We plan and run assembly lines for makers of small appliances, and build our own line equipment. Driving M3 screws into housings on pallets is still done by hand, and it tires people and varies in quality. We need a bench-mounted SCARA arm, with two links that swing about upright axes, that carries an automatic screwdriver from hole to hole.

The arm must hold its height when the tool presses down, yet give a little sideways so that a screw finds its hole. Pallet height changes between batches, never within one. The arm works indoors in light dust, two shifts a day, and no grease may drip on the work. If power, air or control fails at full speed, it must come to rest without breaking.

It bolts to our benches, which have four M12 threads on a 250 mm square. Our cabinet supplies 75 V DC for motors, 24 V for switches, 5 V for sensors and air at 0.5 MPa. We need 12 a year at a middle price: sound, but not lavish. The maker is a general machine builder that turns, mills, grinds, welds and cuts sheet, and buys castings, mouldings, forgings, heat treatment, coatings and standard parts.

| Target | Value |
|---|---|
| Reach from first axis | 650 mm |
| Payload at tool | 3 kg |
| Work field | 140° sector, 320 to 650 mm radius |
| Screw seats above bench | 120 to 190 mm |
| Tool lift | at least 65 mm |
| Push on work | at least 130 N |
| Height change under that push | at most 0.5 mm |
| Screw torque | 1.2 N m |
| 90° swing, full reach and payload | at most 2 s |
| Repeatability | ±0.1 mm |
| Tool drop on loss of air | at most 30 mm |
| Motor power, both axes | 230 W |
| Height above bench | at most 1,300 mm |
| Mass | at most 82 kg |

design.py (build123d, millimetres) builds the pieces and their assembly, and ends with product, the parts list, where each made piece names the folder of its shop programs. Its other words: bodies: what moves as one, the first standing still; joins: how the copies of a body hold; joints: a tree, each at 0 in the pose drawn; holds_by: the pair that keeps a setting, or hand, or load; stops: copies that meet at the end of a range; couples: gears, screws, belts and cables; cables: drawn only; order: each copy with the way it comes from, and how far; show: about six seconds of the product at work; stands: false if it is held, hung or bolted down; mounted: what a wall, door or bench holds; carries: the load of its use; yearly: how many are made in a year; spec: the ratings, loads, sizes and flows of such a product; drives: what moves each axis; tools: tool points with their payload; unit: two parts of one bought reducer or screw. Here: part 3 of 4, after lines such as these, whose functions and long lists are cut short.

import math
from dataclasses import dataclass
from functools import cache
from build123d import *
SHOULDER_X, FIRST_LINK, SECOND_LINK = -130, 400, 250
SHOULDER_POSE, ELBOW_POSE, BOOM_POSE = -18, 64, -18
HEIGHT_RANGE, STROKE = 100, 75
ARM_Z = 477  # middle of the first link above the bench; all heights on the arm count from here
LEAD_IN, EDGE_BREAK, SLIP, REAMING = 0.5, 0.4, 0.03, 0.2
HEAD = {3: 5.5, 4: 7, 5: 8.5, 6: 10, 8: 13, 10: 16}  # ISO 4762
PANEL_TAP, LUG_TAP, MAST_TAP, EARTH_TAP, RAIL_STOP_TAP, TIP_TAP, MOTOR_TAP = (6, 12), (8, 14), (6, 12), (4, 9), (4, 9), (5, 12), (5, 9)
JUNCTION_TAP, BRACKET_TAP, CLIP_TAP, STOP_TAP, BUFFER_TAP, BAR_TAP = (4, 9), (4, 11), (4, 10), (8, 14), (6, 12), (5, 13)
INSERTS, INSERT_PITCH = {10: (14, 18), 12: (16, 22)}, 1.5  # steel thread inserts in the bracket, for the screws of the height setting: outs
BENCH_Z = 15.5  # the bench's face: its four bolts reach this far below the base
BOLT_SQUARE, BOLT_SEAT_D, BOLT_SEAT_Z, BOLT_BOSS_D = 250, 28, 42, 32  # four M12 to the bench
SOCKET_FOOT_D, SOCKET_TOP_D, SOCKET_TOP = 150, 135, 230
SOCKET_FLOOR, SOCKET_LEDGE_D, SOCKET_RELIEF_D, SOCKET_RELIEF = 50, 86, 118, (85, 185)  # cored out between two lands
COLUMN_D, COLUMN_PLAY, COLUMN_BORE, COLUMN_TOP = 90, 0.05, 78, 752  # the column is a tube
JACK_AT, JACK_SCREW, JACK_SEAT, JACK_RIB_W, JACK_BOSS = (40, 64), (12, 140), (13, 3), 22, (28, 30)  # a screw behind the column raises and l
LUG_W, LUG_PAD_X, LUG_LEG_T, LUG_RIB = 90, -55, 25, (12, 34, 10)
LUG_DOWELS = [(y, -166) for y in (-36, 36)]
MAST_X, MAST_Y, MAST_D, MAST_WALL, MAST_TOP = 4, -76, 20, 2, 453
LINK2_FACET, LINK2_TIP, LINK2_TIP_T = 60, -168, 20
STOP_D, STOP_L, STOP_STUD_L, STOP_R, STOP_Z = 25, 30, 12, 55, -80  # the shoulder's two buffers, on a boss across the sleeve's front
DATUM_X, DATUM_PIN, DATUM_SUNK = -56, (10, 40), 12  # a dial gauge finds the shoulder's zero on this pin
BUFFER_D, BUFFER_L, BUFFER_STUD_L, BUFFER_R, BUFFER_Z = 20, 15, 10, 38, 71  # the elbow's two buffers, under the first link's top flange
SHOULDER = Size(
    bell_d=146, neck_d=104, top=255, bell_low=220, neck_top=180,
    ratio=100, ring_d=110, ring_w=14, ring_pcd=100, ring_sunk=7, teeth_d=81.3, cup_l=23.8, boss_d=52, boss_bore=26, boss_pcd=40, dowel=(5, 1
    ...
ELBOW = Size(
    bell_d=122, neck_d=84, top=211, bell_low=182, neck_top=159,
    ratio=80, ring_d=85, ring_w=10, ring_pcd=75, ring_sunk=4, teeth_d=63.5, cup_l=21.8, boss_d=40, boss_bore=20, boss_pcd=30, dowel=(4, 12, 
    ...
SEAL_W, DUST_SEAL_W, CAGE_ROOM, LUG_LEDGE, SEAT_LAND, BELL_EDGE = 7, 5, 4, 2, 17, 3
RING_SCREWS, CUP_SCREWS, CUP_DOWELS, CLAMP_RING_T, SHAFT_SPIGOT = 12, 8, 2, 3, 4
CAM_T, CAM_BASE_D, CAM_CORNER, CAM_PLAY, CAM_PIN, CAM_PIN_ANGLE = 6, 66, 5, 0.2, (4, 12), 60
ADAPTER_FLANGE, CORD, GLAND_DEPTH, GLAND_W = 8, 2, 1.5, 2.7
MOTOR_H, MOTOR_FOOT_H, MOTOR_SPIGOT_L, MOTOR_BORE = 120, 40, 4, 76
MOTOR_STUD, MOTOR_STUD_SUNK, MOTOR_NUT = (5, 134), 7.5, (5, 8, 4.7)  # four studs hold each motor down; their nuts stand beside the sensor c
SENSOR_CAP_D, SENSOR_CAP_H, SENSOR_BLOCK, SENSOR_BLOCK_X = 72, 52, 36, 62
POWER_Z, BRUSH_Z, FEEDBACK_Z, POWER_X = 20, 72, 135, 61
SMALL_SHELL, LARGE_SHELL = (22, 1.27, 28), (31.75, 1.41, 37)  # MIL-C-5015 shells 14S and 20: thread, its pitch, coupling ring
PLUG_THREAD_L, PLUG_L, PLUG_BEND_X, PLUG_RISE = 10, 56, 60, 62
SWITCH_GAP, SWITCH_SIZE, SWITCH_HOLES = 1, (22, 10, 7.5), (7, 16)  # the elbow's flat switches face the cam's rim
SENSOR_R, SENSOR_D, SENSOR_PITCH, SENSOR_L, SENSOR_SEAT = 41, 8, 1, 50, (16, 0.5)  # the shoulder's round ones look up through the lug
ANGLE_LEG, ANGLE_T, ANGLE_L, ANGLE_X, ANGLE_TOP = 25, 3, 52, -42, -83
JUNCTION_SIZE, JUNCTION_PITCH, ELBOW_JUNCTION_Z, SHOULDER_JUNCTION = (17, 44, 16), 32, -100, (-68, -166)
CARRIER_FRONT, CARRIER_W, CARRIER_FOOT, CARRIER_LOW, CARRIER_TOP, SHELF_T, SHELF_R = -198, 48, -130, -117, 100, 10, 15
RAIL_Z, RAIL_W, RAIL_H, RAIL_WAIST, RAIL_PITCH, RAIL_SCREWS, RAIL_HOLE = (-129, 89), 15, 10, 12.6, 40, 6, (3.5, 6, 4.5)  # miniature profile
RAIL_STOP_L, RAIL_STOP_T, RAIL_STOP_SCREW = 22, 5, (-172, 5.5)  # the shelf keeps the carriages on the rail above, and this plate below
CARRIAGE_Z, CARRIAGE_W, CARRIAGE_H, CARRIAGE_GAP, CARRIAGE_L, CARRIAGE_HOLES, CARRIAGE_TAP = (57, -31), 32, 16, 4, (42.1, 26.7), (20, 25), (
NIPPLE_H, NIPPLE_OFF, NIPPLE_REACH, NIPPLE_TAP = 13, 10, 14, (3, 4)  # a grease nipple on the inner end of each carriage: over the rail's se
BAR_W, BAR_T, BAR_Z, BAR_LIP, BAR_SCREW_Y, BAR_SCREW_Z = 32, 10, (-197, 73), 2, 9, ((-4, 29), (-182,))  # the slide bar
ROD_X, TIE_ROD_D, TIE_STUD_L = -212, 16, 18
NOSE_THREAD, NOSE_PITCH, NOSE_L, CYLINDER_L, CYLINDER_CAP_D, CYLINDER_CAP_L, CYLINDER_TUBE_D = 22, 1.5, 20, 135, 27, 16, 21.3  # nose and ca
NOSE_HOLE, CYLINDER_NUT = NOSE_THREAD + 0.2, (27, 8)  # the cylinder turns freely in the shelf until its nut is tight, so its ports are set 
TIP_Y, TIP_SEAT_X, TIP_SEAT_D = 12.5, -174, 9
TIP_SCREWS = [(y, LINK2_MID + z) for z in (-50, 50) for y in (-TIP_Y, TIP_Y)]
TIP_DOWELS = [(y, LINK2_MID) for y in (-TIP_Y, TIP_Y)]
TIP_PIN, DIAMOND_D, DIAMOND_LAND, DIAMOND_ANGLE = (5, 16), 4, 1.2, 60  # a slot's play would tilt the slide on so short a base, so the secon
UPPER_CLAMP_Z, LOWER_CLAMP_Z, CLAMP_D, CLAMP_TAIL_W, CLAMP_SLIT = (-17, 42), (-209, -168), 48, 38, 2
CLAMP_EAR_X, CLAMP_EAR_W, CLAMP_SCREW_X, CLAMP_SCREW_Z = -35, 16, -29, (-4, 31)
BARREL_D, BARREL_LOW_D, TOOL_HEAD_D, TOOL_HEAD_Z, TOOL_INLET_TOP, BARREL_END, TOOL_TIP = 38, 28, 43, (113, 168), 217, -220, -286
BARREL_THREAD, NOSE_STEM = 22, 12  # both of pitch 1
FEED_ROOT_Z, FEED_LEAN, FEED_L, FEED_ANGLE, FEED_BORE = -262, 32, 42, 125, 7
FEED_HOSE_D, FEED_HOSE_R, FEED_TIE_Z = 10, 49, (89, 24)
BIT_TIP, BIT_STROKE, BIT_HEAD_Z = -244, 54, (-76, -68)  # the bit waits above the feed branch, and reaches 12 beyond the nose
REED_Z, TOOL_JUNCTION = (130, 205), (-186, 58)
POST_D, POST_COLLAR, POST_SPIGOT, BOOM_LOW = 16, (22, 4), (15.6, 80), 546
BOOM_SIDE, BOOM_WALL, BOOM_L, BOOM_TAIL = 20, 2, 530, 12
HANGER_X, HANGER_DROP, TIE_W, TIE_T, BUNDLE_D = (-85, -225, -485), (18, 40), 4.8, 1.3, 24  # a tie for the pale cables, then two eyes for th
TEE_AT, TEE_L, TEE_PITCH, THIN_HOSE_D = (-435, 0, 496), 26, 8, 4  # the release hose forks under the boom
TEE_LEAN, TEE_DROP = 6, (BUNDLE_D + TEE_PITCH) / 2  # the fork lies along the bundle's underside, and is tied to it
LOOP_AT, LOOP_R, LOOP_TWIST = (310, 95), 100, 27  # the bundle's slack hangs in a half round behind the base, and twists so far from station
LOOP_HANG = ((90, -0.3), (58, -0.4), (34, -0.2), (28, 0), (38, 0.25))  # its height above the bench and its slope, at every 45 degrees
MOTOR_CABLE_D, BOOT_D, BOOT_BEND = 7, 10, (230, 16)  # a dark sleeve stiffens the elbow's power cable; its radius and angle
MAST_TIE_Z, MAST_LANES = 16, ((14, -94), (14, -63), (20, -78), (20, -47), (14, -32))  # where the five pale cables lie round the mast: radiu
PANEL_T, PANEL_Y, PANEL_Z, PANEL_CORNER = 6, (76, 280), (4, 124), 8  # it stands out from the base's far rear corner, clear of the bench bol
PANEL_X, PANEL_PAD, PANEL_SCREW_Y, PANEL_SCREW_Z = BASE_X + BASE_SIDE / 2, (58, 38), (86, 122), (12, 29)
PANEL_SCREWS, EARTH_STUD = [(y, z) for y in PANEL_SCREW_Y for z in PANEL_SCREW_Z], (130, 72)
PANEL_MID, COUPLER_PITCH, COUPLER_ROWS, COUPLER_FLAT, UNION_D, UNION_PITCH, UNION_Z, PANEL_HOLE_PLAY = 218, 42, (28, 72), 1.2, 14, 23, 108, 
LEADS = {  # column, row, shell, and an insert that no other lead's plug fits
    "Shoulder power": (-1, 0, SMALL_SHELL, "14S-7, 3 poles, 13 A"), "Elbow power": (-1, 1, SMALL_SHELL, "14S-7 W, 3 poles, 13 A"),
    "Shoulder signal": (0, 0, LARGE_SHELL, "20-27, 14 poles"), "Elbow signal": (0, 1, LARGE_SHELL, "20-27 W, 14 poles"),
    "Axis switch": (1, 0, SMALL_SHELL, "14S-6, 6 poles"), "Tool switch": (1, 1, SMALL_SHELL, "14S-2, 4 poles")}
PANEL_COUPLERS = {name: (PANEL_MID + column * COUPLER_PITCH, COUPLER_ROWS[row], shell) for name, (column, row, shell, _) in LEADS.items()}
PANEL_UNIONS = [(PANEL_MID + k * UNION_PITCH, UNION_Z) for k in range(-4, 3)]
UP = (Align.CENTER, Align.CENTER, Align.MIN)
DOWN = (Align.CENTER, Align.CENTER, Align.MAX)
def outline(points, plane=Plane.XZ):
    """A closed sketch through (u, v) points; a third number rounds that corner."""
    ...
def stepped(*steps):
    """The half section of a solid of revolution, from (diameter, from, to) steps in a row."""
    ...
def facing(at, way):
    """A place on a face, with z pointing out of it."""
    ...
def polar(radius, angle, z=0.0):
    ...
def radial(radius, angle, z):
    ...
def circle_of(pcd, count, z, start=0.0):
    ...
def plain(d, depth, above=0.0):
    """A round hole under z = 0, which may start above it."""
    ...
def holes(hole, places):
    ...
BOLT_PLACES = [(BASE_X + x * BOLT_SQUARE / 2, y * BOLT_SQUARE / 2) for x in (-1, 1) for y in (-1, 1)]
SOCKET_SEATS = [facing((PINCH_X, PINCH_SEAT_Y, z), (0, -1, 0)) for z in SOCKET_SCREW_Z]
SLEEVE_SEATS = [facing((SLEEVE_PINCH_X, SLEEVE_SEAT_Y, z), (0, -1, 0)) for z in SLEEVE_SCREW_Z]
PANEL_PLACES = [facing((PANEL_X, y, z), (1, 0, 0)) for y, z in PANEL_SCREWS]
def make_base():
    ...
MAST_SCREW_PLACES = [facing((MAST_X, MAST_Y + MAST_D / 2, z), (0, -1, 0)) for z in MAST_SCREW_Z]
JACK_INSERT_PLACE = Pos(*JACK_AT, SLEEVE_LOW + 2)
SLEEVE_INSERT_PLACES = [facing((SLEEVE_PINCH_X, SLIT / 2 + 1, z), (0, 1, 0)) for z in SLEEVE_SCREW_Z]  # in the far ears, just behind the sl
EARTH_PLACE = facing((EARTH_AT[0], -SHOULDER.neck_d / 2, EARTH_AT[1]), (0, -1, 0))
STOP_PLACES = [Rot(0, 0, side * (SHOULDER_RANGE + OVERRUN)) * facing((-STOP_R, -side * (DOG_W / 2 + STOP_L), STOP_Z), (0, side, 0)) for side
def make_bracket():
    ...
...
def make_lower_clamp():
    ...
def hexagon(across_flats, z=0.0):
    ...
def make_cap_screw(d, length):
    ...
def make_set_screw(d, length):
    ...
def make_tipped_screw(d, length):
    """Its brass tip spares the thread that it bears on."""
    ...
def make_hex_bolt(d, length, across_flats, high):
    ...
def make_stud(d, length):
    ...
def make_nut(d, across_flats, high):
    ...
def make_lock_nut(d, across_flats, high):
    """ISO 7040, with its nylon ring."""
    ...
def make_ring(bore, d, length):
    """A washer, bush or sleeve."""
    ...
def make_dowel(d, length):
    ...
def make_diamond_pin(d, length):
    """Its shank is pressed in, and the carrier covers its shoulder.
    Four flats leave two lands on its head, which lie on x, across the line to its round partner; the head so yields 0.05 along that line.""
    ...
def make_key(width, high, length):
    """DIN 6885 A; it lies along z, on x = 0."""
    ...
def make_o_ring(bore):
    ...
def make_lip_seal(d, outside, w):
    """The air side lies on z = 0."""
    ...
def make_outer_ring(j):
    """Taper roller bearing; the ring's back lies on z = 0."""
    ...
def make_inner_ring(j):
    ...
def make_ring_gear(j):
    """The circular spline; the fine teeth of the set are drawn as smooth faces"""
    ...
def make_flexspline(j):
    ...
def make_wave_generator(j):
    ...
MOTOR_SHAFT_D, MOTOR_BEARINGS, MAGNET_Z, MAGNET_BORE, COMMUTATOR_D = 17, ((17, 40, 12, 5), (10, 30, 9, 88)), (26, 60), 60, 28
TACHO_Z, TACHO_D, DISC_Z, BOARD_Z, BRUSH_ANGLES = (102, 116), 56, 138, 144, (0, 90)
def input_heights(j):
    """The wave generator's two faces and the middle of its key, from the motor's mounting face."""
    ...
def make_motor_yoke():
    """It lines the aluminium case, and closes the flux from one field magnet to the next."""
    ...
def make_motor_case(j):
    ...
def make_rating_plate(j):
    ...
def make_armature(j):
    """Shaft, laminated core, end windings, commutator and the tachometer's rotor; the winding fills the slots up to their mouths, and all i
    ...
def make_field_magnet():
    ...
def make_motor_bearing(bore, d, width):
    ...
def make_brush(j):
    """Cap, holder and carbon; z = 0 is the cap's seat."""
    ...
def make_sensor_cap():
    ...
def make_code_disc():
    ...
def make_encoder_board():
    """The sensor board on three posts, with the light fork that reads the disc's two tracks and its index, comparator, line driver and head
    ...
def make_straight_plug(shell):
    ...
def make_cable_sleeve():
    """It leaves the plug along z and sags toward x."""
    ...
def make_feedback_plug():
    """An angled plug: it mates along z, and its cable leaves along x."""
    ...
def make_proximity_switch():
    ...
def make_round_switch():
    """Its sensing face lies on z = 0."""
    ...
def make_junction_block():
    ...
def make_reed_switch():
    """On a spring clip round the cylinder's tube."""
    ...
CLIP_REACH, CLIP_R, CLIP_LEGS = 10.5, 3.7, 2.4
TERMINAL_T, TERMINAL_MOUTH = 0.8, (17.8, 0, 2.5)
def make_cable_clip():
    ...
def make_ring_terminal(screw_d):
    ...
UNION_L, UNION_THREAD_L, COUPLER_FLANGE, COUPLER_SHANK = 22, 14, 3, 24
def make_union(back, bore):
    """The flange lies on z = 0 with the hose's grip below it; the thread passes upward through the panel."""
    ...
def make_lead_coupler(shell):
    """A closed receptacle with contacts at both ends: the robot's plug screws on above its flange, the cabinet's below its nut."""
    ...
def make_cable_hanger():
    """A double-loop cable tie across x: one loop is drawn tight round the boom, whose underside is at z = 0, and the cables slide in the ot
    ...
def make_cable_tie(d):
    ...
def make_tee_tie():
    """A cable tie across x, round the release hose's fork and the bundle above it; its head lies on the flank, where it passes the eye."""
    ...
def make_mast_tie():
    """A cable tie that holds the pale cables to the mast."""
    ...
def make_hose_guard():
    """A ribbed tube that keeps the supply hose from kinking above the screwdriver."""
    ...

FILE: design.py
def make_feed_hose_tie(d, reach):
    """A cable tie round a part of the screwdriver and the feed hose, which lies that far out on +x."""
    with BuildPart() as tie:
        with BuildSketch(mode=Mode.PRIVATE) as loop:
            Circle(d / 2)
            with Locations((reach, 0)):
                Circle(FEED_HOSE_D / 2)
            lean = math.degrees(math.acos((d - FEED_HOSE_D) / 2 / reach))
            flank = [polar(d / 2, -lean), polar(FEED_HOSE_D / 2, -lean) + Vector(reach, 0)]
            Polygon(*[(p.X, p.Y) for p in flank], *[(p.X, -p.Y) for p in flank[::-1]], align=None)
        extrude(offset(loop.sketch, TIE_T, mode=Mode.PRIVATE), TIE_W / 2, both=True)
        with Locations((reach + FEED_HOSE_D / 2 + 2.5, 0, 0)):
            Box(5, 7, 7)
        extrude(loop.sketch, TIE_W, both=True, mode=Mode.SUBTRACT)
    return tie.part


# ======== Bought parts: buffers and profile rail
def make_buffer(d, length, stud, stud_l):
    """A polyurethane cylinder bonded to a steel plate with a stud."""
    with BuildPart() as buffer:
        revolve(stepped((stud, -stud_l, 0), (d, 0, length)), Axis.Z)
    return buffer.part


def rail_section(start, play=0.0):
    w, n, h = RAIL_W / 2 + play, RAIL_WAIST / 2 + play, RAIL_H
    half = [(w, -play), (w, 0.45 * h), (n, 0.58 * h), (n, 0.68 * h), (w, 0.8 * h), (w, 0.95 * h + play), (w - 0.05 * h, h + play)]
    return outline([*half, *[(-y, z) for y, z in half[::-1]]], Plane.YZ.offset(start))


def make_rail():
    """It lies on z = 0 and runs along x."""
    (start, finish), (hole, head, sunk) = RAIL_Z, RAIL_HOLE
    with BuildPart() as rail:
        extrude(rail_section(start), finish - start, dir=(1, 0, 0))
        with Locations(*[p * Pos(0, 0, RAIL_H) for p in RAIL_HOLES]):
            CounterBoreHole(hole / 2, head / 2, sunk)
    return rail.part


NIPPLE_SEATS = [Location(Plane((side * CARRIAGE_L[0] / 2, 0, NIPPLE_H), x_dir=(0, -1, 0), z_dir=(side, 0, 0))) for side in (-1, 1)]  # x points at the near cheek


def make_carriage():
    """A steel block between two end caps; the balls, which take up the gap to the rail with preload, are not drawn"""
    (length, block), high = CARRIAGE_L, CARRIAGE_H - CARRIAGE_GAP
    with BuildPart() as carriage:
        with Locations((0, 0, CARRIAGE_GAP)):
            Box(block, CARRIAGE_W, high, align=UP)
            Box(length, CARRIAGE_W - 1, high - 0.6, align=UP)
        extrude(rail_section(-length / 2, SLIP / 2), length, dir=(1, 0, 0), mode=Mode.SUBTRACT)
        with Locations((0, 0, CARRIAGE_H)):
            with GridLocations(*CARRIAGE_HOLES, 2, 2):
                add(plain(*CARRIAGE_TAP), mode=Mode.SUBTRACT)
        add(holes(plain(*NIPPLE_TAP), NIPPLE_SEATS), mode=Mode.SUBTRACT)
    return carriage.part


def make_grease_nipple():
    """An elbow that screws into a carriage's end cap along -z; its cupped mouth looks along x, and takes a grease gun's needle."""
    body, way = 5, 1.2
    with BuildPart() as nipple:
        Cylinder(NIPPLE_TAP[0] / 2, NIPPLE_TAP[1] - 1, align=DOWN)
        Box(body, body, NIPPLE_OFF + body / 2, align=UP)
        with Locations(facing((NIPPLE_REACH, 0, NIPPLE_OFF), (1, 0, 0))):
            Cylinder(body / 2 - 0.25, NIPPLE_REACH, align=DOWN)
            Cone(way / 2, 1.8, 1.5, align=DOWN, mode=Mode.SUBTRACT)
            add(plain(way, NIPPLE_REACH), mode=Mode.SUBTRACT)
        add(plain(way, NIPPLE_TAP[1], NIPPLE_OFF + 1), mode=Mode.SUBTRACT)
    return nipple.part


# ======== Bought parts: air cylinder, fittings and screwdriver
PORT_D, PORT_R, ROD_THREAD_Z, ROD_FLATS = 9.7, 12.5, (-24, -44), 7  # ports G1/8 and rod end of ISO 6432
PORTS = [(270, CYLINDER_L - CYLINDER_CAP_L / 2), (90, CYLINDER_CAP_L / 2)]
RESTRICTOR_BRANCH, RELEASE_BRANCH = (17, 30), (9.5, 18)  # each: its place and its reach


def make_cylinder_body():
    top, cap = CYLINDER_L, CYLINDER_CAP_L
    with BuildPart() as body:
        revolve(stepped((NOSE_THREAD, -NOSE_L, 0), (CYLINDER_CAP_D, 0, cap), (CYLINDER_TUBE_D, cap, top - cap), (CYLINDER_CAP_D, top - cap, top), (14, top, top + 4), (5, top + 4, top + 40)), Axis.Z)
        extrude(hexagon(17, top + 4), 14)  # lock nut of the cushion screw
        revolve(stepped((8.2, -NOSE_L, cap), (20, cap, top - cap)), Axis.Z, mode=Mode.SUBTRACT)
        with Locations(*[radial(PORT_R, angle, z) for angle, z in PORTS]):
            add([plain(14, 0, 2), plain(PORT_D, 6)], mode=Mode.SUBTRACT)
        for angle, z in PORTS:  # from each port into its end of the tube
            with Locations(facing(polar(7, angle, z), (0, 0, z - top / 2))):
                add(plain(3, cap), mode=Mode.SUBTRACT)
    return body.part


def make_piston_rod():
    top = CYLINDER_L - CYLINDER_CAP_L
    with BuildPart() as rod:
        revolve(stepped((8, ROD_THREAD_Z[1], CYLINDER_CAP_L + STROKE), (19.8, CYLINDER_CAP_L + STROKE, top)), Axis.Z)
        with Locations(*[(0, side * (ROD_FLATS + 1) / 2, -NOSE_L) for side in (-1, 1)]):  # spanner flats
            Box(8, 1, -ROD_THREAD_Z[0] - NOSE_L, align=DOWN, mode=Mode.SUBTRACT)
    return rod.part


def make_restrictor():
    """A meter-out valve that screws in along -z; the hose enters the branch along x, and the knob sets the speed.

    Its check valve lets air out of the cylinder only while the small branch is under pressure, or the knob's button is pressed"""
    (at, reach), (aside, short) = RESTRICTOR_BRANCH, RELEASE_BRANCH
    with BuildPart() as valve:
        revolve(stepped((PORT_D, -5, 0), (9, 0, 10), (13, 10, 24), (11, 24, 46)), Axis.Z)
        extrude(hexagon(12), 7)
        with Locations(facing((0, aside, at), (1, 0, 0))):
            add(plain(8, 4, short))
            add(plain(2.5, 0, short), mode=Mode.SUBTRACT)
        with Locations(facing((0, 0, at), (1, 0, 0))):
            add([plain(8, 0, reach - 12), plain(12, 12 - reach, reach)])
            add(plain(4, 0, reach), mode=Mode.SUBTRACT)
        add(plain(4, 5, at + 2), mode=Mode.SUBTRACT)
    return valve.part


TEE_MOUTHS = [(-TEE_L / 2, side * TEE_PITCH / 2, 0) for side in (-1, 1)]


def make_release_tee():
    """A push-in Y: one hose comes in from +x, and two leave toward -x."""
    with BuildPart() as tee:
        with BuildSketch(Plane.YZ):
            SlotCenterToCenter(TEE_PITCH, TEE_PITCH)
        extrude(amount=-TEE_L / 2)
        with Locations(facing((0, 0, 0), (1, 0, 0))):
            add(plain(TEE_PITCH - 0.5, 0, TEE_L / 2))
            add(plain(2.5, 3, TEE_L / 2), mode=Mode.SUBTRACT)
        add(holes(plain(2.5, TEE_L / 2 - 1), [facing(p, (-1, 0, 0)) for p in TEE_MOUTHS]), mode=Mode.SUBTRACT)
        with Locations(facing((-2, 0, 0), (0, 1, 0))):
            Cylinder(1, TEE_PITCH, mode=Mode.SUBTRACT)
    return tee.part


FLOAT_D, FLOAT_STUD, FLOAT_BODY, FLOAT_BORE = 17, (-12, 8), 19, 15
FLOAT_TOP = FLOAT_STUD[1] + FLOAT_BODY
FLOAT_FLOOR = FLOAT_TOP - FLOAT_BORE


def make_rod_coupler():
    """Its stud floats in its body, so that the piston rod takes no side load from the rail; z = 0 is on the clamp. It is drawn as one piece"""
    with BuildPart() as coupler:
        revolve(stepped((8, *FLOAT_STUD), (FLOAT_D, FLOAT_STUD[1], FLOAT_TOP - 8)), Axis.Z)
        extrude(hexagon(13, FLOAT_TOP - 8), 8)
        add(Pos(0, 0, FLOAT_TOP) * plain(8, FLOAT_BORE), mode=Mode.SUBTRACT)
    return coupler.part


PILOT_R, PILOT_STEM, PILOT_Z = 31, 8, (20, 70, 101)
SIGNAL_L, SIGNAL_PLACE = 7, Rot(0, 0, FEED_ANGLE) * Pos(14, 0, TOOL_HEAD_Z[1] - 3) * Rot(0, 40, 0)  # the nipple of the signal hose, on the head's shoulder
RING_NUT_L, BARREL_THREAD_TOP, NOSE_THREAD_Z = LOWER_CLAMP_Z[0] - BARREL_END, LOWER_CLAMP_Z[0] + 2, (BARREL_END + 10, BARREL_END - 9)


def make_screwdriver_barrel():
    """It holds the air motor and the clutch; the small valve at its side starts them, and lets air behind the bit."""
    low, (valve_low, valve_z, valve_top), neck, stem, floor = UPPER_CLAMP_Z[0], PILOT_Z, (BARREL_THREAD - SLIP) / 2, NOSE_STEM / 2, BIT_HEAD_Z[0] - BIT_STROKE - 12
    foot = [(2.2, NOSE_THREAD_Z[0] + 2), (stem, NOSE_THREAD_Z[0] + 2), (stem, BARREL_END), (BARREL_THREAD / 2, BARREL_END), (BARREL_THREAD / 2, BARREL_THREAD_TOP), (neck, BARREL_THREAD_TOP), (neck, EYE_TOP)]
    with BuildPart() as barrel:
        revolve(outline([*foot, (BARREL_LOW_D / 2, EYE_TOP), (BARREL_LOW_D / 2, low - 16), (BARREL_LOW_D / 2 + 2, low - 14), (BARREL_LOW_D / 2 + 2, low),
                         (BARREL_D / 2, low), (BARREL_D / 2, TOOL_HEAD_Z[0]), (13, TOOL_HEAD_Z[0]), (13, 0), (9, -4), (9, floor), (2.2, floor - 4)]), Axis.Z)
        with Locations(radial(BARREL_D / 2 - 2, FEED_ANGLE, valve_z)):
            Cylinder(5.5, PILOT_R - BARREL_D / 2 + 2, align=UP)
        with Locations(polar(PILOT_R, FEED_ANGLE)):
            add([plain(PILOT_STEM, -valve_low, valve_top - 18), plain(11, 18 - valve_top, valve_top)])
    return barrel.part


def make_screwdriver_head():
    """It holds the valve that the clutch shuts at the set torque; the nipple has the motor's air pressure, which then falls."""
    r, (low, top) = TOOL_HEAD_D / 2, TOOL_HEAD_Z
    with BuildPart() as head:
        revolve(outline([(0, low), (r, low), (r, top - 8, 6), (r - 6, top), (9, top), (9, TOOL_INLET_TOP - 12), (7, TOOL_INLET_TOP - 10), (7, TOOL_INLET_TOP), (0, TOOL_INLET_TOP)]), Axis.Z)
        add(SIGNAL_PLACE * plain(THIN_HOSE_D + 2, 2, SIGNAL_L))
        add(SIGNAL_PLACE * plain(2.5, 0, SIGNAL_L), mode=Mode.SUBTRACT)
    return head.part


def make_screwdriver_spindle():
    """Vane rotor, gear and clutch in line; the bit's head slides in the clutch's socket as a piston, against a return spring that is not drawn"""
    low, top = BIT_HEAD_Z
    with BuildPart() as spindle:
        revolve(stepped((17.6, low - BIT_STROKE - 7, -60), (8, -60, 4), (25.6, 4, TOOL_HEAD_Z[0] - 0.2)), Axis.Z)
        extrude(hexagon(10.1, low - BIT_STROKE), top - low + BIT_STROKE, mode=Mode.SUBTRACT)
        add(Pos(0, 0, low) * plain(4.3, BIT_STROKE + 8), mode=Mode.SUBTRACT)
        with Locations((0, 0, 45)):
            with PolarLocations(11, 5):
                Box(8, 2, 60, align=UP, mode=Mode.SUBTRACT)
    return spindle.part


def make_screwdriver_bit():
    low, top = BIT_HEAD_Z
    with BuildPart() as bit:
        revolve(outline([(0, BIT_TIP), (0.8, BIT_TIP), (2.1, BIT_TIP + 3), (2.1, low), (0, low)]), Axis.Z)
        extrude(hexagon(10, low), top - low)
    return bit.part


def make_ring_nut():
    r = BARREL_LOW_D / 2 + 1
    with BuildPart() as nut:
        revolve(outline([(BARREL_THREAD / 2, 0), (r - 2, 0), (r, 3), (r, RING_NUT_L), (BARREL_THREAD / 2, RING_NUT_L)]), Axis.Z)
        with PolarLocations(r, 4):  # slots for a hook spanner
            Box(3, 4, RING_NUT_L, align=UP, mode=Mode.SUBTRACT)
    return nut.part


FEED_PLACE = Rot(0, 0, FEED_ANGLE) * Pos(0, 0, FEED_ROOT_Z) * Rot(0, FEED_LEAN, 0)


def make_nose():
    """Screws are blown down the branch and wait under the bit, in spring jaws that are not drawn"""
    top, neck = NOSE_THREAD_Z
    with BuildPart() as nose:
        revolve(outline([(0, TOOL_TIP), (6.5, TOOL_TIP), (8, TOOL_TIP + 26), (9.5, TOOL_TIP + 34), (9.5, neck - 9), (NOSE_STEM / 2, neck - 4), (NOSE_STEM / 2, top), (0, top)]), Axis.Z)
        with Locations(FEED_PLACE):
            Cylinder(5.5, FEED_L, align=UP)
            Cylinder(FEED_BORE / 2, FEED_L, align=UP, mode=Mode.SUBTRACT)
        Hole(3, -TOOL_TIP)
    return nose.part


BASE_AT = Pos(0, 0, BENCH_Z)
ARM_AT = BASE_AT * Pos(0, 0, ARM_Z)
SHOULDER_AT = ARM_AT * Pos(SHOULDER_X, 0)
LINK1_AT = SHOULDER_AT * Rot(0, 0, SHOULDER_POSE)
ELBOW_AT = LINK1_AT * Pos(ELBOW_X, 0)
LINK2_AT = ELBOW_AT * Rot(0, 0, ELBOW_POSE)
TOOL_AT = LINK2_AT * Pos(-SECOND_LINK, 0)
CYLINDER_AT = LINK2_AT * Pos(ROD_X, 0, CARRIER_TOP)
MAST_AT = ARM_AT * Pos(MAST_X, MAST_Y)
BOOM_AT = MAST_AT * Rot(0, 0, BOOM_POSE)
COLUMN_AT, PANEL_AT = BASE_AT * Pos(0, 0, SOCKET_FLOOR), BASE_AT * Location(Plane.YZ.offset(PANEL_X))
JACK_HEAD_AT = BASE_AT * Pos(*JACK_AT, SOCKET_TOP - JACK_SEAT[1] + JACK_SCREW[1])
RAIL_AT = LINK2_AT * Location(RAIL_PLANE)
TIP_PINS_AT = [LINK2_AT * Location(Plane((LINK2_TIP + TIP_PIN[1] / 2, y, z), x_dir=(0, 0, 1), z_dir=(-1, 0, 0))) for y, z in TIP_DOWELS]
BAR_AT = RAIL_AT * Pos(0, 0, CARRIAGE_H)
FLOAT_AT = TOOL_AT * Pos(ROD_OFFSET, 0, UPPER_CLAMP_Z[1])
FLIP, END_WASHER_T = Rot(180, 0, 0), 1.2


def at(z):
    return Pos(0, 0, z)


class Drive:
    """The places of one joint's parts: fixed is the frame of its housing, output that of the link which it turns."""

    def __init__(self, name, j, fixed, output, bodies, plug_way):
        self.name, self.j, self.fixed, self.output, self.bodies = name, j, fixed, output, bodies
        low, _, key_z = input_heights(j)
        self.shaft = output * Rot(0, 0, j.key_angle)
        self.adapter = fixed * Rot(0, 0, j.motor_angle) * at(j.top)
        self.motor = self.adapter * at(j.adapter_h)
        self.stub = output * at(j.stub_low)
        self.bearings = [at(j.seat), at(j.lower_seat) * FLIP]
        self.keys = [self.shaft * Pos(j.shaft_d / 2 - j.key[3], 0, z) for z in j.key_z]
        self.cam_pins = [output * Pos(pin) * at(j.cam_z) for pin in j.cam_pins]
        self.stub_lock = self.stub * stub_set_place(j) * at((j.thread - j.stub_d) / 2 + STUB_LOCK[1])
        self.cup_screws = [self.shaft * p for p in circle_of(j.boss_pcd, CUP_SCREWS, j.cup_low + j.cup_boss_t + CLAMP_RING_T)]
        self.cup_dowels = [self.shaft * p for p in cup_dowel_places(j, j.cup_low - j.dowel[2])]
        self.ring_screws = [fixed * p for p in circle_of(j.ring_pcd, RING_SCREWS, j.ring_seat + j.ring_w)]
        self.adapter_screws = [self.adapter * p for p in circle_of(j.adapter_pcd, 4, ADAPTER_FLANGE, 45)]
        self.motor_nuts = [self.motor * p for p in circle_of(j.motor_pcd, 4, MOTOR_H, 45)]
        self.motor_studs = [p * at(MOTOR_STUD[1] - MOTOR_STUD_SUNK - MOTOR_H) for p in self.motor_nuts]
        self.generator = self.motor * at(low)
        self.input_key = self.motor * Pos(j.input_d / 2 - j.input_key[2], 0, key_z)
        self.magnets = [self.motor * Rot(0, 0, 10 + 90 * k) for k in range(4)]
        self.motor_seal = self.motor * at(MOTOR_SEAL[2] - MOTOR_SPIGOT_L) * FLIP
        self.brushes = [self.motor * radial(j.motor_d / 2 + 1, angle, BRUSH_Z) for angle in BRUSH_ANGLES]
        self.power_plug = self.motor * radial(POWER_X, 0, POWER_Z)
        self.feedback_plug = self.motor * Location(Plane((SENSOR_BLOCK_X, 0, FEEDBACK_Z), x_dir=(0, 0, plug_way), z_dir=(1, 0, 0)))


STUB_LOCK, MOTOR_SEAL = (5, 6), (MOTOR_SHAFT_D, 30, 7)
S = Drive("Shoulder", SHOULDER, SHOULDER_AT, LINK1_AT, ("bracket", "first link", "shoulder rotor"), -1)
E = Drive("Elbow", ELBOW, ELBOW_AT, LINK2_AT, ("first link", "second link", "elbow rotor"), 1)
DRIVES = (S, E)

EARTH_TERMINALS = [S.adapter_screws[3] * Rot(0, 0, 315), ARM_AT * Location(Plane(EARTH_PLACE.position, x_dir=(0, 0, 1), z_dir=(0, -1, 0)))]
S.adapter_screws[3] *= at(TERMINAL_T)
STUD_TERMINAL = PANEL_AT * Pos(*EARTH_STUD, PANEL_T) * Rot(0, 0, -90)
SWITCHES = [ELBOW_AT * p for p in SWITCH_PLACES]
SENSORS = [SHOULDER_AT * Pos(polar(SENSOR_R, angle, SHOULDER.cam_z - SWITCH_GAP)) for angle in SHOULDER.switch_angles]
BOOT_AT = E.motor * Location(Plane((POWER_X + PLUG_L, 0, POWER_Z), x_dir=(0, 0, -1), z_dir=(1, 0, 0)))
JUNCTIONS = [SHOULDER_AT * SHOULDER_JUNCTION_PLACE, LINK2_AT * TOOL_JUNCTION_PLACE, LINK1_AT * ELBOW_JUNCTION_PLACE * at(ANGLE_T)]
JUNCTION_SCREWS = [p * hole * at(JUNCTION_SIZE[0] - 4) for p in JUNCTIONS for hole in JUNCTION_HOLES]
STOPS = [SHOULDER_AT * p for p in STOP_PLACES]
RESTRICTORS = [CYLINDER_AT * Location(Plane(polar(PORT_R, angle, z), x_dir=(0, 0, 1), z_dir=polar(1, angle))) for angle, z in PORTS]
NIPPLES = [RAIL_AT * Pos(z, 0) * seat for z, seat in zip(CARRIAGE_Z, NIPPLE_SEATS)]
REEDS = [LINK2_AT * Pos(ROD_X, 0, z) for z in REED_Z]
COUPLERS = {name: PANEL_AT * Pos(y, z, PANEL_T) for name, (y, z, _) in PANEL_COUPLERS.items()}
LEAD_PLUGS = {name: place * at(COUPLER_FLANGE) for name, place in COUPLERS.items()}
SMALL_LEADS, LARGE_LEADS = ([name for name, lead in LEADS.items() if lead[2] == shell] for shell in (SMALL_SHELL, LARGE_SHELL))
UNIONS = [PANEL_AT * Pos(y, z, PANEL_T) * FLIP for y, z in PANEL_UNIONS]
SIGNAL_UNION, RELEASE_UNION, FEED_UNION, SUPPLY_UNION, START_UNION, *CYLINDER_UNIONS = UNIONS
HANGERS = [BOOM_AT * Pos(x, 0, BOOM_LOW) for x in HANGER_X]
TEE = BOOM_AT * Pos(*TEE_AT) * Rot(0, -TEE_LEAN, 0)
MAST_SEAT = MAST_D / 2 - math.sqrt((MAST_D / 2 - MAST_WALL) ** 2 - (HEAD[6] / 2) ** 2)

# The socket's screws clamp grey iron and the sleeve's cast aluminium: they take 25 N m, which a plain hexagon key gives, and no more.
# The cup screws are of class 12.9, tightened crosswise to 9 N m (M5) and 4.5 N m (M4); each cup's two dowels alone carry more than a buffer's blow.
CAP_SCREWS = {  # ISO 4762: thread and length. All screws and nuts on the moving arm, the buffers' studs and the bracket's thread inserts go in with thread locker; the sleeve screws, which each height change slackens, go in without.
    "Socket screw": (10, 30), "Sleeve screw": (10, 50), "Height stop screw": (6, 8), "Lug screw": (8, 35), "Mast screw": (6, 12), "Panel screw": (6, 16), "Earth screw": (4, 8), "Earth stud": (5, 16),
    "Shoulder cup screw": (5, 20), "Shoulder ring screw": (5, 25), "Shoulder adapter screw": (5, 20), "Shoulder end screw": (5, 12),
    "Elbow cup screw": (4, 16), "Elbow ring screw": (4, 20), "Elbow adapter screw": (4, 20), "Elbow end screw": (4, 12),
    "Switch screw": (3, 8), "Junction screw": (4, 20), "Bracket screw": (4, 25), "Clip screw": (4, 10),
    "Carrier screw": (5, 16), "Rail screw": (3, 12), "Rail stop screw": (4, 12), "Carriage screw": (3, 10), "Bar screw": (5, 16), "Clamp screw": (4, 16), "Tie rod screw": (8, 55)}
SET_SCREWS = {"Shoulder set screw": (8, 12), "Elbow set screw": (6, 8)}
DOWELS = {"Lug dowel": (6, 20), "Carrier dowel": TIP_PIN, "Cam pin": CAM_PIN}


def screw(name):
    return make_cap_screw(*CAP_SCREWS[name]) if name in CAP_SCREWS else make_set_screw(*SET_SCREWS[name])


# ======== The ways of cables and hoses: (body, point) or (body, point, direction)
def on(body, frame, *points):
    return [(body, (frame * Pos(*p)).position) for p in points]


def end(body, place, point, way):
    """A station with its direction, both given in a part's own frame."""
    spot = (place * Pos(*point)).position
    return (body, spot, (place * Pos(Vector(point) + Vector(way))).position - spot)


def headed(stations):
    """Gives every station a direction: its own, or that of a smooth run through its neighbours."""
    spots = [s[1] for s in stations]
    runs = [(b - a).normalized() for a, b in zip(spots, spots[1:])]
    smooth = [a + b for a, b in zip([runs[0], *runs], [*runs, runs[-1]])]
    return [(s[0], s[1], (s[2] if len(s) > 2 else way).normalized()) for s, way in zip(stations, smooth)]


BUNDLE = headed([
    *on("base", ARM_AT, (146, 30, -240)),
    *on("bracket", ARM_AT, (144, 40, -140), (146, 40, -35), (120, 38, 115), (88, 30, 245), (26, 20, 376), (-42, 10, 432)),
    *on("boom", ARM_AT, (-115, 2, 478)),
    end("boom", BOOM_AT, (HANGER_X[1], 0, BOOM_LOW - HANGER_DROP[1]), (-1, 0, 0.15)),
    *on("boom", BOOM_AT, (-365, 0, 516)),
    end("boom", BOOM_AT, (HANGER_X[2], 0, BOOM_LOW - HANGER_DROP[1]), (-1, 0, -0.15)),
    *on("second link", LINK2_AT, (-87, 0, 461), (-185, 10, 418), (-252, 31, 359), (-267, 54, 247))])
HOSE_LOOP = headed([  # slack for the arm raised and folded, with the slide down
    *[end("base", BASE_AT * Pos(*LOOP_AT) * Rot(0, 0, -45 * k), (0, LOOP_R, z), (1, 0, slope)) for k, (z, slope) in enumerate(LOOP_HANG)],
    end("base", BASE_AT, (190, 8, 115), (-0.6, 0.15, 0.8))])
BETWEEN_HANGERS, TIED_AT = 9, (11, 13, 14)
BUNDLE_TIES = [facing(*BUNDLE[k][1:]) for k in TIED_AT]

if __name__ == "__main__":
    assembly = Compound(children=[
        BASE_AT * make_base(),  # Base-1
        *[BASE_AT * Pos(x, y, BOLT_SEAT_Z) * make_ring(13, 24, 2.5) for x, y in BOLT_PLACES],  # Bench washer
        *[BASE_AT * Pos(x, y, BOLT_SEAT_Z + 2.5) * make_hex_bolt(12, 60, 18, 7.5) for x, y in BOLT_PLACES],  # Bench bolt
        COLUMN_AT * make_column(),  # Column-1
        BASE_AT * at(COLUMN_TOP) * make_column_cap(),  # Column cap-1
        BASE_AT * at(SOCKET_TOP) * make_thrust_ring(),  # Thrust ring-1
        COLUMN_AT * HEIGHT_STOP_PLACE * screw("Height stop screw"),  # Height stop screw-1
        JACK_HEAD_AT * make_hex_bolt(*JACK_SCREW, 18, 7.5),  # Jack screw-1
        *[BASE_AT * p * screw("Socket screw") for p in SOCKET_SEATS],  # Socket screw
        *[ARM_AT * p * screw("Sleeve screw") for p in SLEEVE_SEATS],  # Sleeve screw
        ARM_AT * make_bracket(),  # Bracket-1
        *[ARM_AT * p * make_ring(10, *INSERTS[10]) for p in SLEEVE_INSERT_PLACES],  # Sleeve insert
        ARM_AT * JACK_INSERT_PLACE * make_ring(12, *INSERTS[12]),  # Jack insert-1
        SHOULDER_AT * make_shoulder_lug(),  # Shoulder lug-1

        *[ARM_AT * facing((LUG_PAD_X + 10, y, z), (-1, 0, 0)) * make_dowel(*DOWELS["Lug dowel"]) for y, z in LUG_DOWELS],  # Lug dowel
        *[SHOULDER_AT * p * screw("Lug screw") for p in LUG_SCREW_PLACES],  # Lug screw
        LINK1_AT * make_first_link(),  # First link-1
        LINK2_AT * make_second_link(),  # Second link-1
        # shoulder
        S.shaft * make_joint_shaft(SHOULDER),  # Shoulder shaft-1
        S.output * at(SHOULDER.hub_top) * make_spacer(SHOULDER),  # Shoulder spacer-1
        S.output * at(SHOULDER.cam_z) * FLIP * make_distance_ring(SHOULDER),  # Shoulder distance ring-1
        S.output * at(SHOULDER.cam_z) * make_switch_cam(SHOULDER),  # Shoulder cam-1
        S.stub * make_stub_nut(SHOULDER),  # Shoulder stub nut-1
        *[S.fixed * p * make_outer_ring(SHOULDER) for p in S.bearings],  # Shoulder bearing cup
        *[S.shaft * p * make_inner_ring(SHOULDER) for p in S.bearings],  # Shoulder bearing cone
        S.fixed * at(SHOULDER.seal_floor) * make_lip_seal(SHOULDER.spacer_d, SHOULDER.seal_d, SEAL_W),  # Shoulder upper seal-1
        S.fixed * at(SHOULDER.dust_seal_top) * FLIP * make_lip_seal(SHOULDER.spacer_d, SHOULDER.seal_d, DUST_SEAL_W),  # Shoulder dust seal-1
        S.fixed * at(SHOULDER.lug_low) * make_lip_seal(SHOULDER.stub_d, SHOULDER.bearing_d, SEAL_W),  # Shoulder lower seal-1
        *[p * make_key(*SHOULDER.key[:3]) for p in S.keys],  # Shoulder key
        *[LINK1_AT * p * screw("Shoulder set screw") for p in SHOULDER_SET_PLACES],  # Shoulder set screw
        *[p * make_dowel(*SHOULDER.dowel[:2]) for p in S.cup_dowels],  # Shoulder cup dowel
        S.shaft * at(SHOULDER.ring_seat) * make_flexspline(SHOULDER),  # Shoulder flexspline-1
        S.shaft * at(SHOULDER.cup_low + SHOULDER.cup_boss_t) * make_clamp_ring(SHOULDER),  # Shoulder clamp ring-1
        *[p * screw("Shoulder cup screw") for p in S.cup_screws],  # Shoulder cup screw
        S.fixed * at(SHOULDER.ring_seat) * make_ring_gear(SHOULDER),  # Shoulder ring gear-1
        *[p * screw("Shoulder ring screw") for p in S.ring_screws],  # Shoulder ring screw
        S.adapter * at(GLAND_DEPTH / 2) * make_o_ring(SHOULDER.ring_d),  # Shoulder gear O-ring-1
        S.adapter * make_motor_adapter(SHOULDER),  # Shoulder adapter-1
        *[p * screw("Shoulder adapter screw") for p in S.adapter_screws],  # Shoulder adapter screw
        S.motor * at(-GLAND_DEPTH / 2) * make_o_ring(SHOULDER.spigot_d),  # Shoulder motor O-ring-1
        S.generator * make_wave_generator(SHOULDER),  # Shoulder wave generator-1
        S.input_key * make_key(SHOULDER.input_key[0], *SHOULDER.input_key[:2]),  # Shoulder input key-1
        S.generator * FLIP * make_ring(5.3, 20, END_WASHER_T),  # Shoulder end washer-1
        S.generator * FLIP * at(END_WASHER_T) * screw("Shoulder end screw"),  # Shoulder end screw-1
        S.motor * make_motor_case(SHOULDER),  # Shoulder motor-1
        S.motor * make_rating_plate(SHOULDER),  # Shoulder rating plate-1
        S.motor * make_armature(SHOULDER),  # Shoulder armature-1
        *[p * make_brush(SHOULDER) for p in S.brushes],  # Shoulder brush
        S.motor * make_motor_yoke(),  # Shoulder yoke-1
        *[p * make_field_magnet() for p in S.magnets],  # Shoulder magnet
        S.motor * at(MOTOR_BEARINGS[0][3]) * make_motor_bearing(*MOTOR_BEARINGS[0][:3]),  # Shoulder motor front bearing-1
        S.motor * at(MOTOR_BEARINGS[1][3]) * make_motor_bearing(*MOTOR_BEARINGS[1][:3]),  # Shoulder motor rear bearing-1
        S.motor_seal * make_lip_seal(*MOTOR_SEAL),  # Shoulder motor seal-1
        S.motor * at(DISC_Z) * make_code_disc(),  # Shoulder code disc-1
        S.motor * at(BOARD_Z) * make_encoder_board(),  # Shoulder encoder board-1
        S.motor * at(MOTOR_H) * make_sensor_cap(),  # Shoulder sensor cap-1
        LINK1_AT * DATUM_PLACE * at(-DATUM_SUNK) * make_dowel(*DATUM_PIN),  # Datum pin-1
        # elbow
        E.shaft * make_joint_shaft(ELBOW),  # Elbow shaft-1
        E.output * at(ELBOW.hub_top) * make_spacer(ELBOW),  # Elbow spacer-1
        E.output * at(ELBOW.cam_z) * FLIP * make_distance_ring(ELBOW),  # Elbow distance ring-1
        E.output * at(ELBOW.cam_z) * make_switch_cam(ELBOW),  # Elbow cam-1
        E.stub * make_stub_nut(ELBOW),  # Elbow stub nut-1
        *[E.fixed * p * make_outer_ring(ELBOW) for p in E.bearings],  # Elbow bearing cup
        *[E.shaft * p * make_inner_ring(ELBOW) for p in E.bearings],  # Elbow bearing cone
        E.fixed * at(ELBOW.seal_floor) * make_lip_seal(ELBOW.spacer_d, ELBOW.seal_d, SEAL_W),  # Elbow upper seal-1
        E.fixed * at(ELBOW.dust_seal_top) * FLIP * make_lip_seal(ELBOW.spacer_d, ELBOW.seal_d, DUST_SEAL_W),  # Elbow dust seal-1
        E.fixed * at(ELBOW.lug_low) * make_lip_seal(ELBOW.stub_d, ELBOW.bearing_d, SEAL_W),  # Elbow lower seal-1
        *[p * make_key(*ELBOW.key[:3]) for p in E.keys],  # Elbow key
        *[LINK2_AT * p * at(0.3) * screw("Elbow set screw") for p in ELBOW_SET_PLACES],  # Elbow set screw
        *[p * make_dowel(*ELBOW.dowel[:2]) for p in E.cup_dowels],  # Elbow cup dowel
        E.shaft * at(ELBOW.ring_seat) * make_flexspline(ELBOW),  # Elbow flexspline-1
        E.shaft * at(ELBOW.cup_low + ELBOW.cup_boss_t) * make_clamp_ring(ELBOW),  # Elbow clamp ring-1
        *[p * screw("Elbow cup screw") for p in E.cup_screws],  # Elbow cup screw
        E.fixed * at(ELBOW.ring_seat) * make_ring_gear(ELBOW),  # Elbow ring gear-1
        *[p * screw("Elbow ring screw") for p in E.ring_screws],  # Elbow ring screw
        E.adapter * at(GLAND_DEPTH / 2) * make_o_ring(ELBOW.ring_d),  # Elbow gear O-ring-1
        E.adapter * make_motor_adapter(ELBOW),  # Elbow adapter-1
        *[p * screw("Elbow adapter screw") for p in E.adapter_screws],  # Elbow adapter screw
        E.motor * at(-GLAND_DEPTH / 2) * make_o_ring(ELBOW.spigot_d),  # Elbow motor O-ring-1
        E.generator * make_wave_generator(ELBOW),  # Elbow wave generator-1
        E.input_key * make_key(ELBOW.input_key[0], *ELBOW.input_key[:2]),  # Elbow input key-1
        E.generator * FLIP * make_ring(4.3, 16, END_WASHER_T),  # Elbow end washer-1
        E.generator * FLIP * at(END_WASHER_T) * screw("Elbow end screw"),  # Elbow end screw-1
        E.motor * make_motor_case(ELBOW),  # Elbow motor-1
        E.motor * make_rating_plate(ELBOW),  # Elbow rating plate-1
        E.motor * make_armature(ELBOW),  # Elbow armature-1
        *[p * make_brush(ELBOW) for p in E.brushes],  # Elbow brush
        E.motor * make_motor_yoke(),  # Elbow yoke-1
        *[p * make_field_magnet() for p in E.magnets],  # Elbow magnet
        E.motor * at(MOTOR_BEARINGS[0][3]) * make_motor_bearing(*MOTOR_BEARINGS[0][:3]),  # Elbow motor front bearing-1
        E.motor * at(MOTOR_BEARINGS[1][3]) * make_motor_bearing(*MOTOR_BEARINGS[1][:3]),  # Elbow motor rear bearing-1
        E.motor_seal * make_lip_seal(*MOTOR_SEAL),  # Elbow motor seal-1
        E.motor * at(DISC_Z) * make_code_disc(),  # Elbow code disc-1
        E.motor * at(BOARD_Z) * make_encoder_board(),  # Elbow encoder board-1
        E.motor * at(MOTOR_H) * make_sensor_cap(),  # Elbow sensor cap-1
        # shared by both joints, the shoulder's first
        *[d.stub_lock * make_tipped_screw(*STUB_LOCK) for d in DRIVES],  # Stub lock screw
        *[p * make_dowel(*CAM_PIN) for d in DRIVES for p in d.cam_pins],  # Cam pin
        *[p * make_stud(*MOTOR_STUD) for d in DRIVES for p in d.motor_studs],  # Motor stud
        *[p * make_nut(*MOTOR_NUT) for d in DRIVES for p in d.motor_nuts],  # Motor nut
        *[d.power_plug * make_straight_plug(SMALL_SHELL) for d in DRIVES],  # Power plug
        *[d.feedback_plug * make_feedback_plug() for d in DRIVES],  # Feedback plug
        # buffers, switches and wiring
        *[p * make_buffer(STOP_D, STOP_L, STOP_TAP[0], STOP_STUD_L) for p in STOPS],  # Shoulder buffer
        *[ELBOW_AT * p * make_buffer(BUFFER_D, BUFFER_L, BUFFER_TAP[0], BUFFER_STUD_L) for p in BUFFER_PLACES],  # Elbow buffer
        *[p * make_round_switch() for p in SENSORS],  # Shoulder switch
        *[SHOULDER_AT * p * make_nut(SENSOR_D, 13, 4) for p in SENSOR_PLACES],  # Switch nut
        ELBOW_AT * make_switch_bracket(),  # Switch bracket-1
        *[p * make_proximity_switch() for p in SWITCHES],  # Elbow switch
        *[ELBOW_AT * p * at(SWITCH_SIZE[2] - 3) * screw("Switch screw") for p in SWITCH_SCREW_PLACES],  # Switch screw
        BOOT_AT * make_cable_sleeve(),  # Cable sleeve-1
        *[p * make_junction_block() for p in JUNCTIONS],  # Junction block
        *[p * screw("Junction screw") for p in JUNCTION_SCREWS[:4]],  # Junction screw
        *[p * screw("Bracket screw") for p in JUNCTION_SCREWS[4:]],  # Bracket screw
        *[LINK1_AT * p * make_cable_clip() for p in CLIP_PLACES],  # Cable clip
        *[LINK1_AT * p * at(CLIP_LEGS) * screw("Clip screw") for p in CLIP_PLACES],  # Clip screw
        *[p * make_ring_terminal(5) for p in (EARTH_TERMINALS[0], STUD_TERMINAL)],  # Earth terminal
        EARTH_TERMINALS[1] * make_ring_terminal(EARTH_TAP[0]),  # Small earth terminal-1
        EARTH_TERMINALS[1] * at(TERMINAL_T) * screw("Earth screw"),  # Earth screw-1
        # slide
        LINK2_AT * make_carrier(),  # Carrier-1
        TIP_PINS_AT[0] * make_dowel(*TIP_PIN),  # Carrier dowel-1
        TIP_PINS_AT[1] * make_diamond_pin(*TIP_PIN),  # Carrier diamond pin-1
        *[LINK2_AT * facing((TIP_SEAT_X, y, z), (-1, 0, 0)) * screw("Carrier screw") for y, z in TIP_SCREWS],  # Carrier screw
        RAIL_AT * make_rail(),  # Rail-1
        *[RAIL_AT * p * at(RAIL_H - RAIL_HOLE[2]) * screw("Rail screw") for p in RAIL_HOLES],  # Rail screw
        *[RAIL_AT * Pos(z, 0) * make_carriage() for z in CARRIAGE_Z],  # Carriage
        BAR_AT * make_slide_bar(),  # Slide bar-1
        *[BAR_AT * Pos(z, y, BAR_T - CARRIAGE_SCREW_SUNK) * screw("Carriage screw") for z, y in CARRIAGE_SCREWS],  # Carriage screw
        *[BAR_AT * Pos(z, y, BAR_SCREW_SUNK) * FLIP * screw("Bar screw") for z, y in UPPER_BAR_SCREWS + LOWER_BAR_SCREWS],  # Bar screw
        *[p * make_grease_nipple() for p in NIPPLES],  # Grease nipple
        LINK2_AT * make_rail_stop(),  # Rail stop-1
        *[LINK2_AT * p * at(RAIL_STOP_T) * screw("Rail stop screw") for p in RAIL_STOP_PLACES],  # Rail stop screw
        LINK2_AT * PORT_BOLT_PLACE * make_hex_bolt(6, 6, 10, 4),  # Port bolt-1
        LINK2_AT * FILLER_PLACE * make_ring(8.2, 12, 1),  # Filler washer-1
        LINK2_AT * FILLER_PLACE * at(1) * make_hex_bolt(8, 8, 13, 5.3),  # Filler bolt-1
        CYLINDER_AT * make_cylinder_body(),  # Air cylinder-1
        CYLINDER_AT * at(-SHELF_T) * FLIP * Rot(0, 0, 30) * make_nut(NOSE_THREAD, *CYLINDER_NUT),  # Cylinder nut-1
        CYLINDER_AT * make_piston_rod(),  # Piston rod-1
        *[p * make_restrictor() for p in RESTRICTORS],  # Flow restrictor
        *[p * make_reed_switch() for p in REEDS],  # Reed switch
        FLOAT_AT * make_rod_coupler(),  # Rod coupler-1
        *[FLOAT_AT * at(z) * Rot(0, 0, 30) * make_nut(8, 13, 4) for z in (0, FLOAT_TOP)],  # Rod nut
        TOOL_AT * make_upper_clamp(),  # Upper clamp-1
        TOOL_AT * make_lower_clamp(),  # Lower clamp-1
        TOOL_AT * Pos(ROD_OFFSET, 0, LOWER_CLAMP_Z[1]) * make_tie_rod(),  # Tie rod-1
        TOOL_AT * Pos(ROD_OFFSET, 0, LOWER_CLAMP_Z[0]) * FLIP * screw("Tie rod screw"),  # Tie rod screw-1
        *[TOOL_AT * facing((CLAMP_SCREW_X, -CLAMP_EAR_W / 2, z), (0, -1, 0)) * screw("Clamp screw") for z in CLAMP_SCREW_Z],  # Clamp screw
        TOOL_AT * make_screwdriver_barrel(),  # Screwdriver barrel-1
        TOOL_AT * make_screwdriver_head(),  # Screwdriver head-1
        TOOL_AT * make_screwdriver_spindle(),  # Screwdriver spindle-1
        TOOL_AT * make_screwdriver_bit(),  # Screwdriver bit-1
        TOOL_AT * at(BARREL_END) * make_ring_nut(),  # Ring nut-1
        TOOL_AT * at(BARREL_END) * FLIP * make_nut(NOSE_STEM, 17, 4),  # Nose nut-1
        TOOL_AT * at(TOOL_INLET_TOP) * make_hose_guard(),  # Hose guard-1
        TOOL_AT * make_nose(),  # Feed nose-1
        # boom and panel
        MAST_AT * make_mast(),  # Mast-1
        *[ARM_AT * p * at(MAST_SEAT) * screw("Mast screw") for p in MAST_SCREW_PLACES],  # Mast screw
        BOOM_AT * at(MAST_TOP) * make_boom_post(),  # Boom post-1
        BOOM_AT * at(BOOM_LOW + BOOM_SIDE / 2) * make_boom(),  # Boom-1
        HANGERS[0] * make_cable_hanger(),  # Cable hanger-1
        *[p * make_hose_hanger() for p in HANGERS[1:]],  # Hose hanger
        TEE * make_release_tee(),  # Release tee-1
        TEE * Pos(-TEE_L / 4, 0) * make_tee_tie(),  # Tee tie-1
        *[p * make_cable_tie(BUNDLE_D) for p in BUNDLE_TIES],  # Bundle tie
        TOOL_AT * Rot(0, 0, FEED_ANGLE) * at(FEED_TIE_Z[0]) * make_feed_hose_tie(BARREL_D, FEED_HOSE_R),  # Feed hose tie-1
        TOOL_AT * Rot(0, 0, FEED_ANGLE) * Pos(PILOT_R, 0, FEED_TIE_Z[1]) * make_feed_hose_tie(PILOT_STEM, FEED_HOSE_R - PILOT_R),  # Small tie-1
        MAST_AT * at(MAST_TIE_Z) * make_mast_tie(),  # Mast tie-1
        PANEL_AT * make_connector_panel(),  # Connector panel-1
        *[BASE_AT * p * at(PANEL_T) * screw("Panel screw") for p in PANEL_PLACES],  # Panel screw
        STUD_TERMINAL * at(-PANEL_T) * FLIP * screw("Earth stud"),  # Earth stud-1
        STUD_TERMINAL * at(TERMINAL_T) * make_lock_nut(5, 8, 4.7),  # Earth nut-1
        COUPLERS["Shoulder power"] * make_lead_coupler(SMALL_SHELL),  # Shoulder power coupler-1
        LEAD_PLUGS["Shoulder power"] * make_straight_plug(SMALL_SHELL),  # Shoulder power plug-1
        COUPLERS["Elbow power"] * make_lead_coupler(SMALL_SHELL),  # Elbow power coupler-1
        LEAD_PLUGS["Elbow power"] * make_straight_plug(SMALL_SHELL),  # Elbow power plug-1
        COUPLERS["Shoulder signal"] * make_lead_coupler(LARGE_SHELL),  # Shoulder signal coupler-1
        LEAD_PLUGS["Shoulder signal"] * make_straight_plug(LARGE_SHELL),  # Shoulder signal plug-1
        COUPLERS["Elbow signal"] * make_lead_coupler(LARGE_SHELL),  # Elbow signal coupler-1
        LEAD_PLUGS["Elbow signal"] * make_straight_plug(LARGE_SHELL),  # Elbow signal plug-1
        COUPLERS["Axis switch"] * make_lead_coupler(SMALL_SHELL),  # Axis switch coupler-1
        LEAD_PLUGS["Axis switch"] * make_straight_plug(SMALL_SHELL),  # Axis switch plug-1
        COUPLERS["Tool switch"] * make_lead_coupler(SMALL_SHELL),  # Tool switch coupler-1
        LEAD_PLUGS["Tool switch"] * make_straight_plug(SMALL_SHELL),  # Tool switch plug-1
        *[COUPLERS[name] * at(-PANEL_T) * FLIP * make_nut(SMALL_SHELL[0], 27, 4) for name in SMALL_LEADS],  # Small coupler nut
        *[COUPLERS[name] * at(-PANEL_T) * FLIP * make_nut(LARGE_SHELL[0], 38, 4) for name in LARGE_LEADS],  # Large coupler nut
        SIGNAL_UNION * make_union(9, 2.5),  # Signal union-1
        RELEASE_UNION * make_union(9, 2.5),  # Release union-1
        FEED_UNION * make_union(14, FEED_BORE),  # Feed union-1
        SUPPLY_UNION * make_union(12, 6),  # Supply union-1
        START_UNION * make_union(9, 2.5),  # Start union-1
        *[p * make_union(11, 4) for p in CYLINDER_UNIONS],  # Cylinder union
        *[p * at(PANEL_T) * make_nut(UNION_D, 17, 4) for p in UNIONS],  # Union nut
    ])


# ======== Cables and hoses
def cable(d, finish, *stations):
    return {"d": d, "finish": finish, "through": [[body, xyz(spot), [round(v, 3) for v in way]] for body, spot, way in headed(stations)]}


def xyz(point):
    return [round(v, 2) for v in point]


def panel_tail(outlet):
    """The mouth of a lead's plug, which is given by name, or of a union."""
    return (LEAD_PLUGS[outlet] * at(PLUG_L) if isinstance(outlet, str) else outlet * at(-UNION_L)).position


def to_panel(outlet, aside=0):
    """Along the base's back and round into a lead's plug; the bends of one row lie one inside the other."""
    tail = panel_tail(outlet) + Vector(0, 0, aside)
    bend = 52 + (tail.Y - PANEL_MID) / 3
    return [("base", tail + Vector(bend, -bend, 0), Vector(0, 1, 0)), ("base", tail, Vector(-1, 0, 0))]


def service_loop(lane, outlet, aside=0):
    """A loop behind the base, which pays out when the arm is raised."""
    return [*on("base", BASE_AT, (135 + 9 * lane, -98 + 7 * lane, 58), (186 + 9 * lane, -40, 10), (204 + 9 * lane, 50, 10 + 3 * lane)), *to_panel(outlet, aside)]


def beside(run, side, out, sag=0, twist=0):
    """The stations of a run, shifted to one strand's place in the bundle; it may sag between the hangers, or twist in the loop."""
    across, stations = Vector(0, 1, 0), []
    for k, (body, spot, way) in enumerate(run):
        across = (across - way * across.dot(way)).normalized()
        stations.append((body, spot + across * side + across.cross(way) * out - Vector(0, 0, sag * (k == BETWEEN_HANGERS)), way))
        across = across.rotate(Axis((0, 0, 0), way), twist)
    return stations


def strand(outlet, side, out, last, sag=0):
    """One hose or cable of the bundle, from the panel up to one of the bundle's stations."""
    return [("base", panel_tail(outlet), Vector(1, 0, 0)), *beside(HOSE_LOOP[::-1], side, out, twist=LOOP_TWIST)[::-1], *beside(BUNDLE[:last + 1], side, out, sag)]

def release_branch(k, side, out, last, *run):
    """From the fork under the boom, through the outer hanger, to a restrictor's small branch."""
    mouth = (RELEASE_BRANCH[1], RELEASE_BRANCH[0], RESTRICTOR_BRANCH[0])
    return [end("boom", TEE, TEE_MOUTHS[k], (-1, 0, 0)), *beside(BUNDLE[:last + 1], side, out)[BETWEEN_HANGERS + 1:], *on("second link", LINK2_AT, *run),
            end("second link", RESTRICTORS[k], mouth, (-1, 0, 0))]


def down_the_mast(lane):
    return [*on("bracket", ARM_AT, (-38 + 7 * lane, -112 + 3 * lane, 203)), end("bracket", MAST_AT, polar(*MAST_LANES[lane], MAST_TIE_Z), (0, 0, -1)),
            *on("bracket", ARM_AT, (26 + 8 * lane, -108 + 4 * lane, -175)), *on("base", ARM_AT, (85 + 9 * lane, -108 + 10 * lane, -340))]


def over_the_boom(lane, y, z):
    """Through the first hanger, and down behind the shoulder's plugs."""
    return [end("boom", BOOM_AT, (HANGER_X[0], y, BOOM_LOW - HANGER_DROP[0] + z), (1, 0, -0.2)),
            *on("bracket", ARM_AT, (-58 + 7 * lane, -52 - 2 * lane, 480), (-44 + 7 * lane, -50 - 2 * lane, 405), (-34 + 5 * lane, -92 + lane, 295)), *down_the_mast(lane)]


def shoulder_lead(k):
    return [end("bracket", SENSORS[k], (0, 0, -SENSOR_L), (0, 0, -1)), end("bracket", SENSORS[k], (-2 + 2 * k, 14 - 5 * k, -SENSOR_L - 26 + 16 * k), (0, 1, 0)),
            end("bracket", JUNCTIONS[0], (-12 + 13 * k, -JUNCTION_SIZE[2] / 2, 9), (0, 1, 0))]


def elbow_lead(k):
    length, _, high = SWITCH_SIZE
    return [end("first link", SWITCHES[k], (length, 0, high / 2), (1, 0, 0)), *on("first link", SWITCHES[k], (length + 14, 0, -10)),
            end("first link", JUNCTIONS[2], (16 * k - 8, 0, JUNCTION_SIZE[0]), (0, 0, -1))]


PALE, DARK, HOSE = "light grey plastic", "black rubber", "black plastic"
ELBOW_FEEDBACK = lambda y: end("first link", E.feedback_plug, (PLUG_RISE, y, PLUG_BEND_X), (1, 0, 0))

BOOT_END = end("first link", BOOT_AT * Pos(BOOT_BEND[0], 0) * Rot(0, BOOT_BEND[1], 0), (-BOOT_BEND[0], 0, 0), (0, 0, 1))
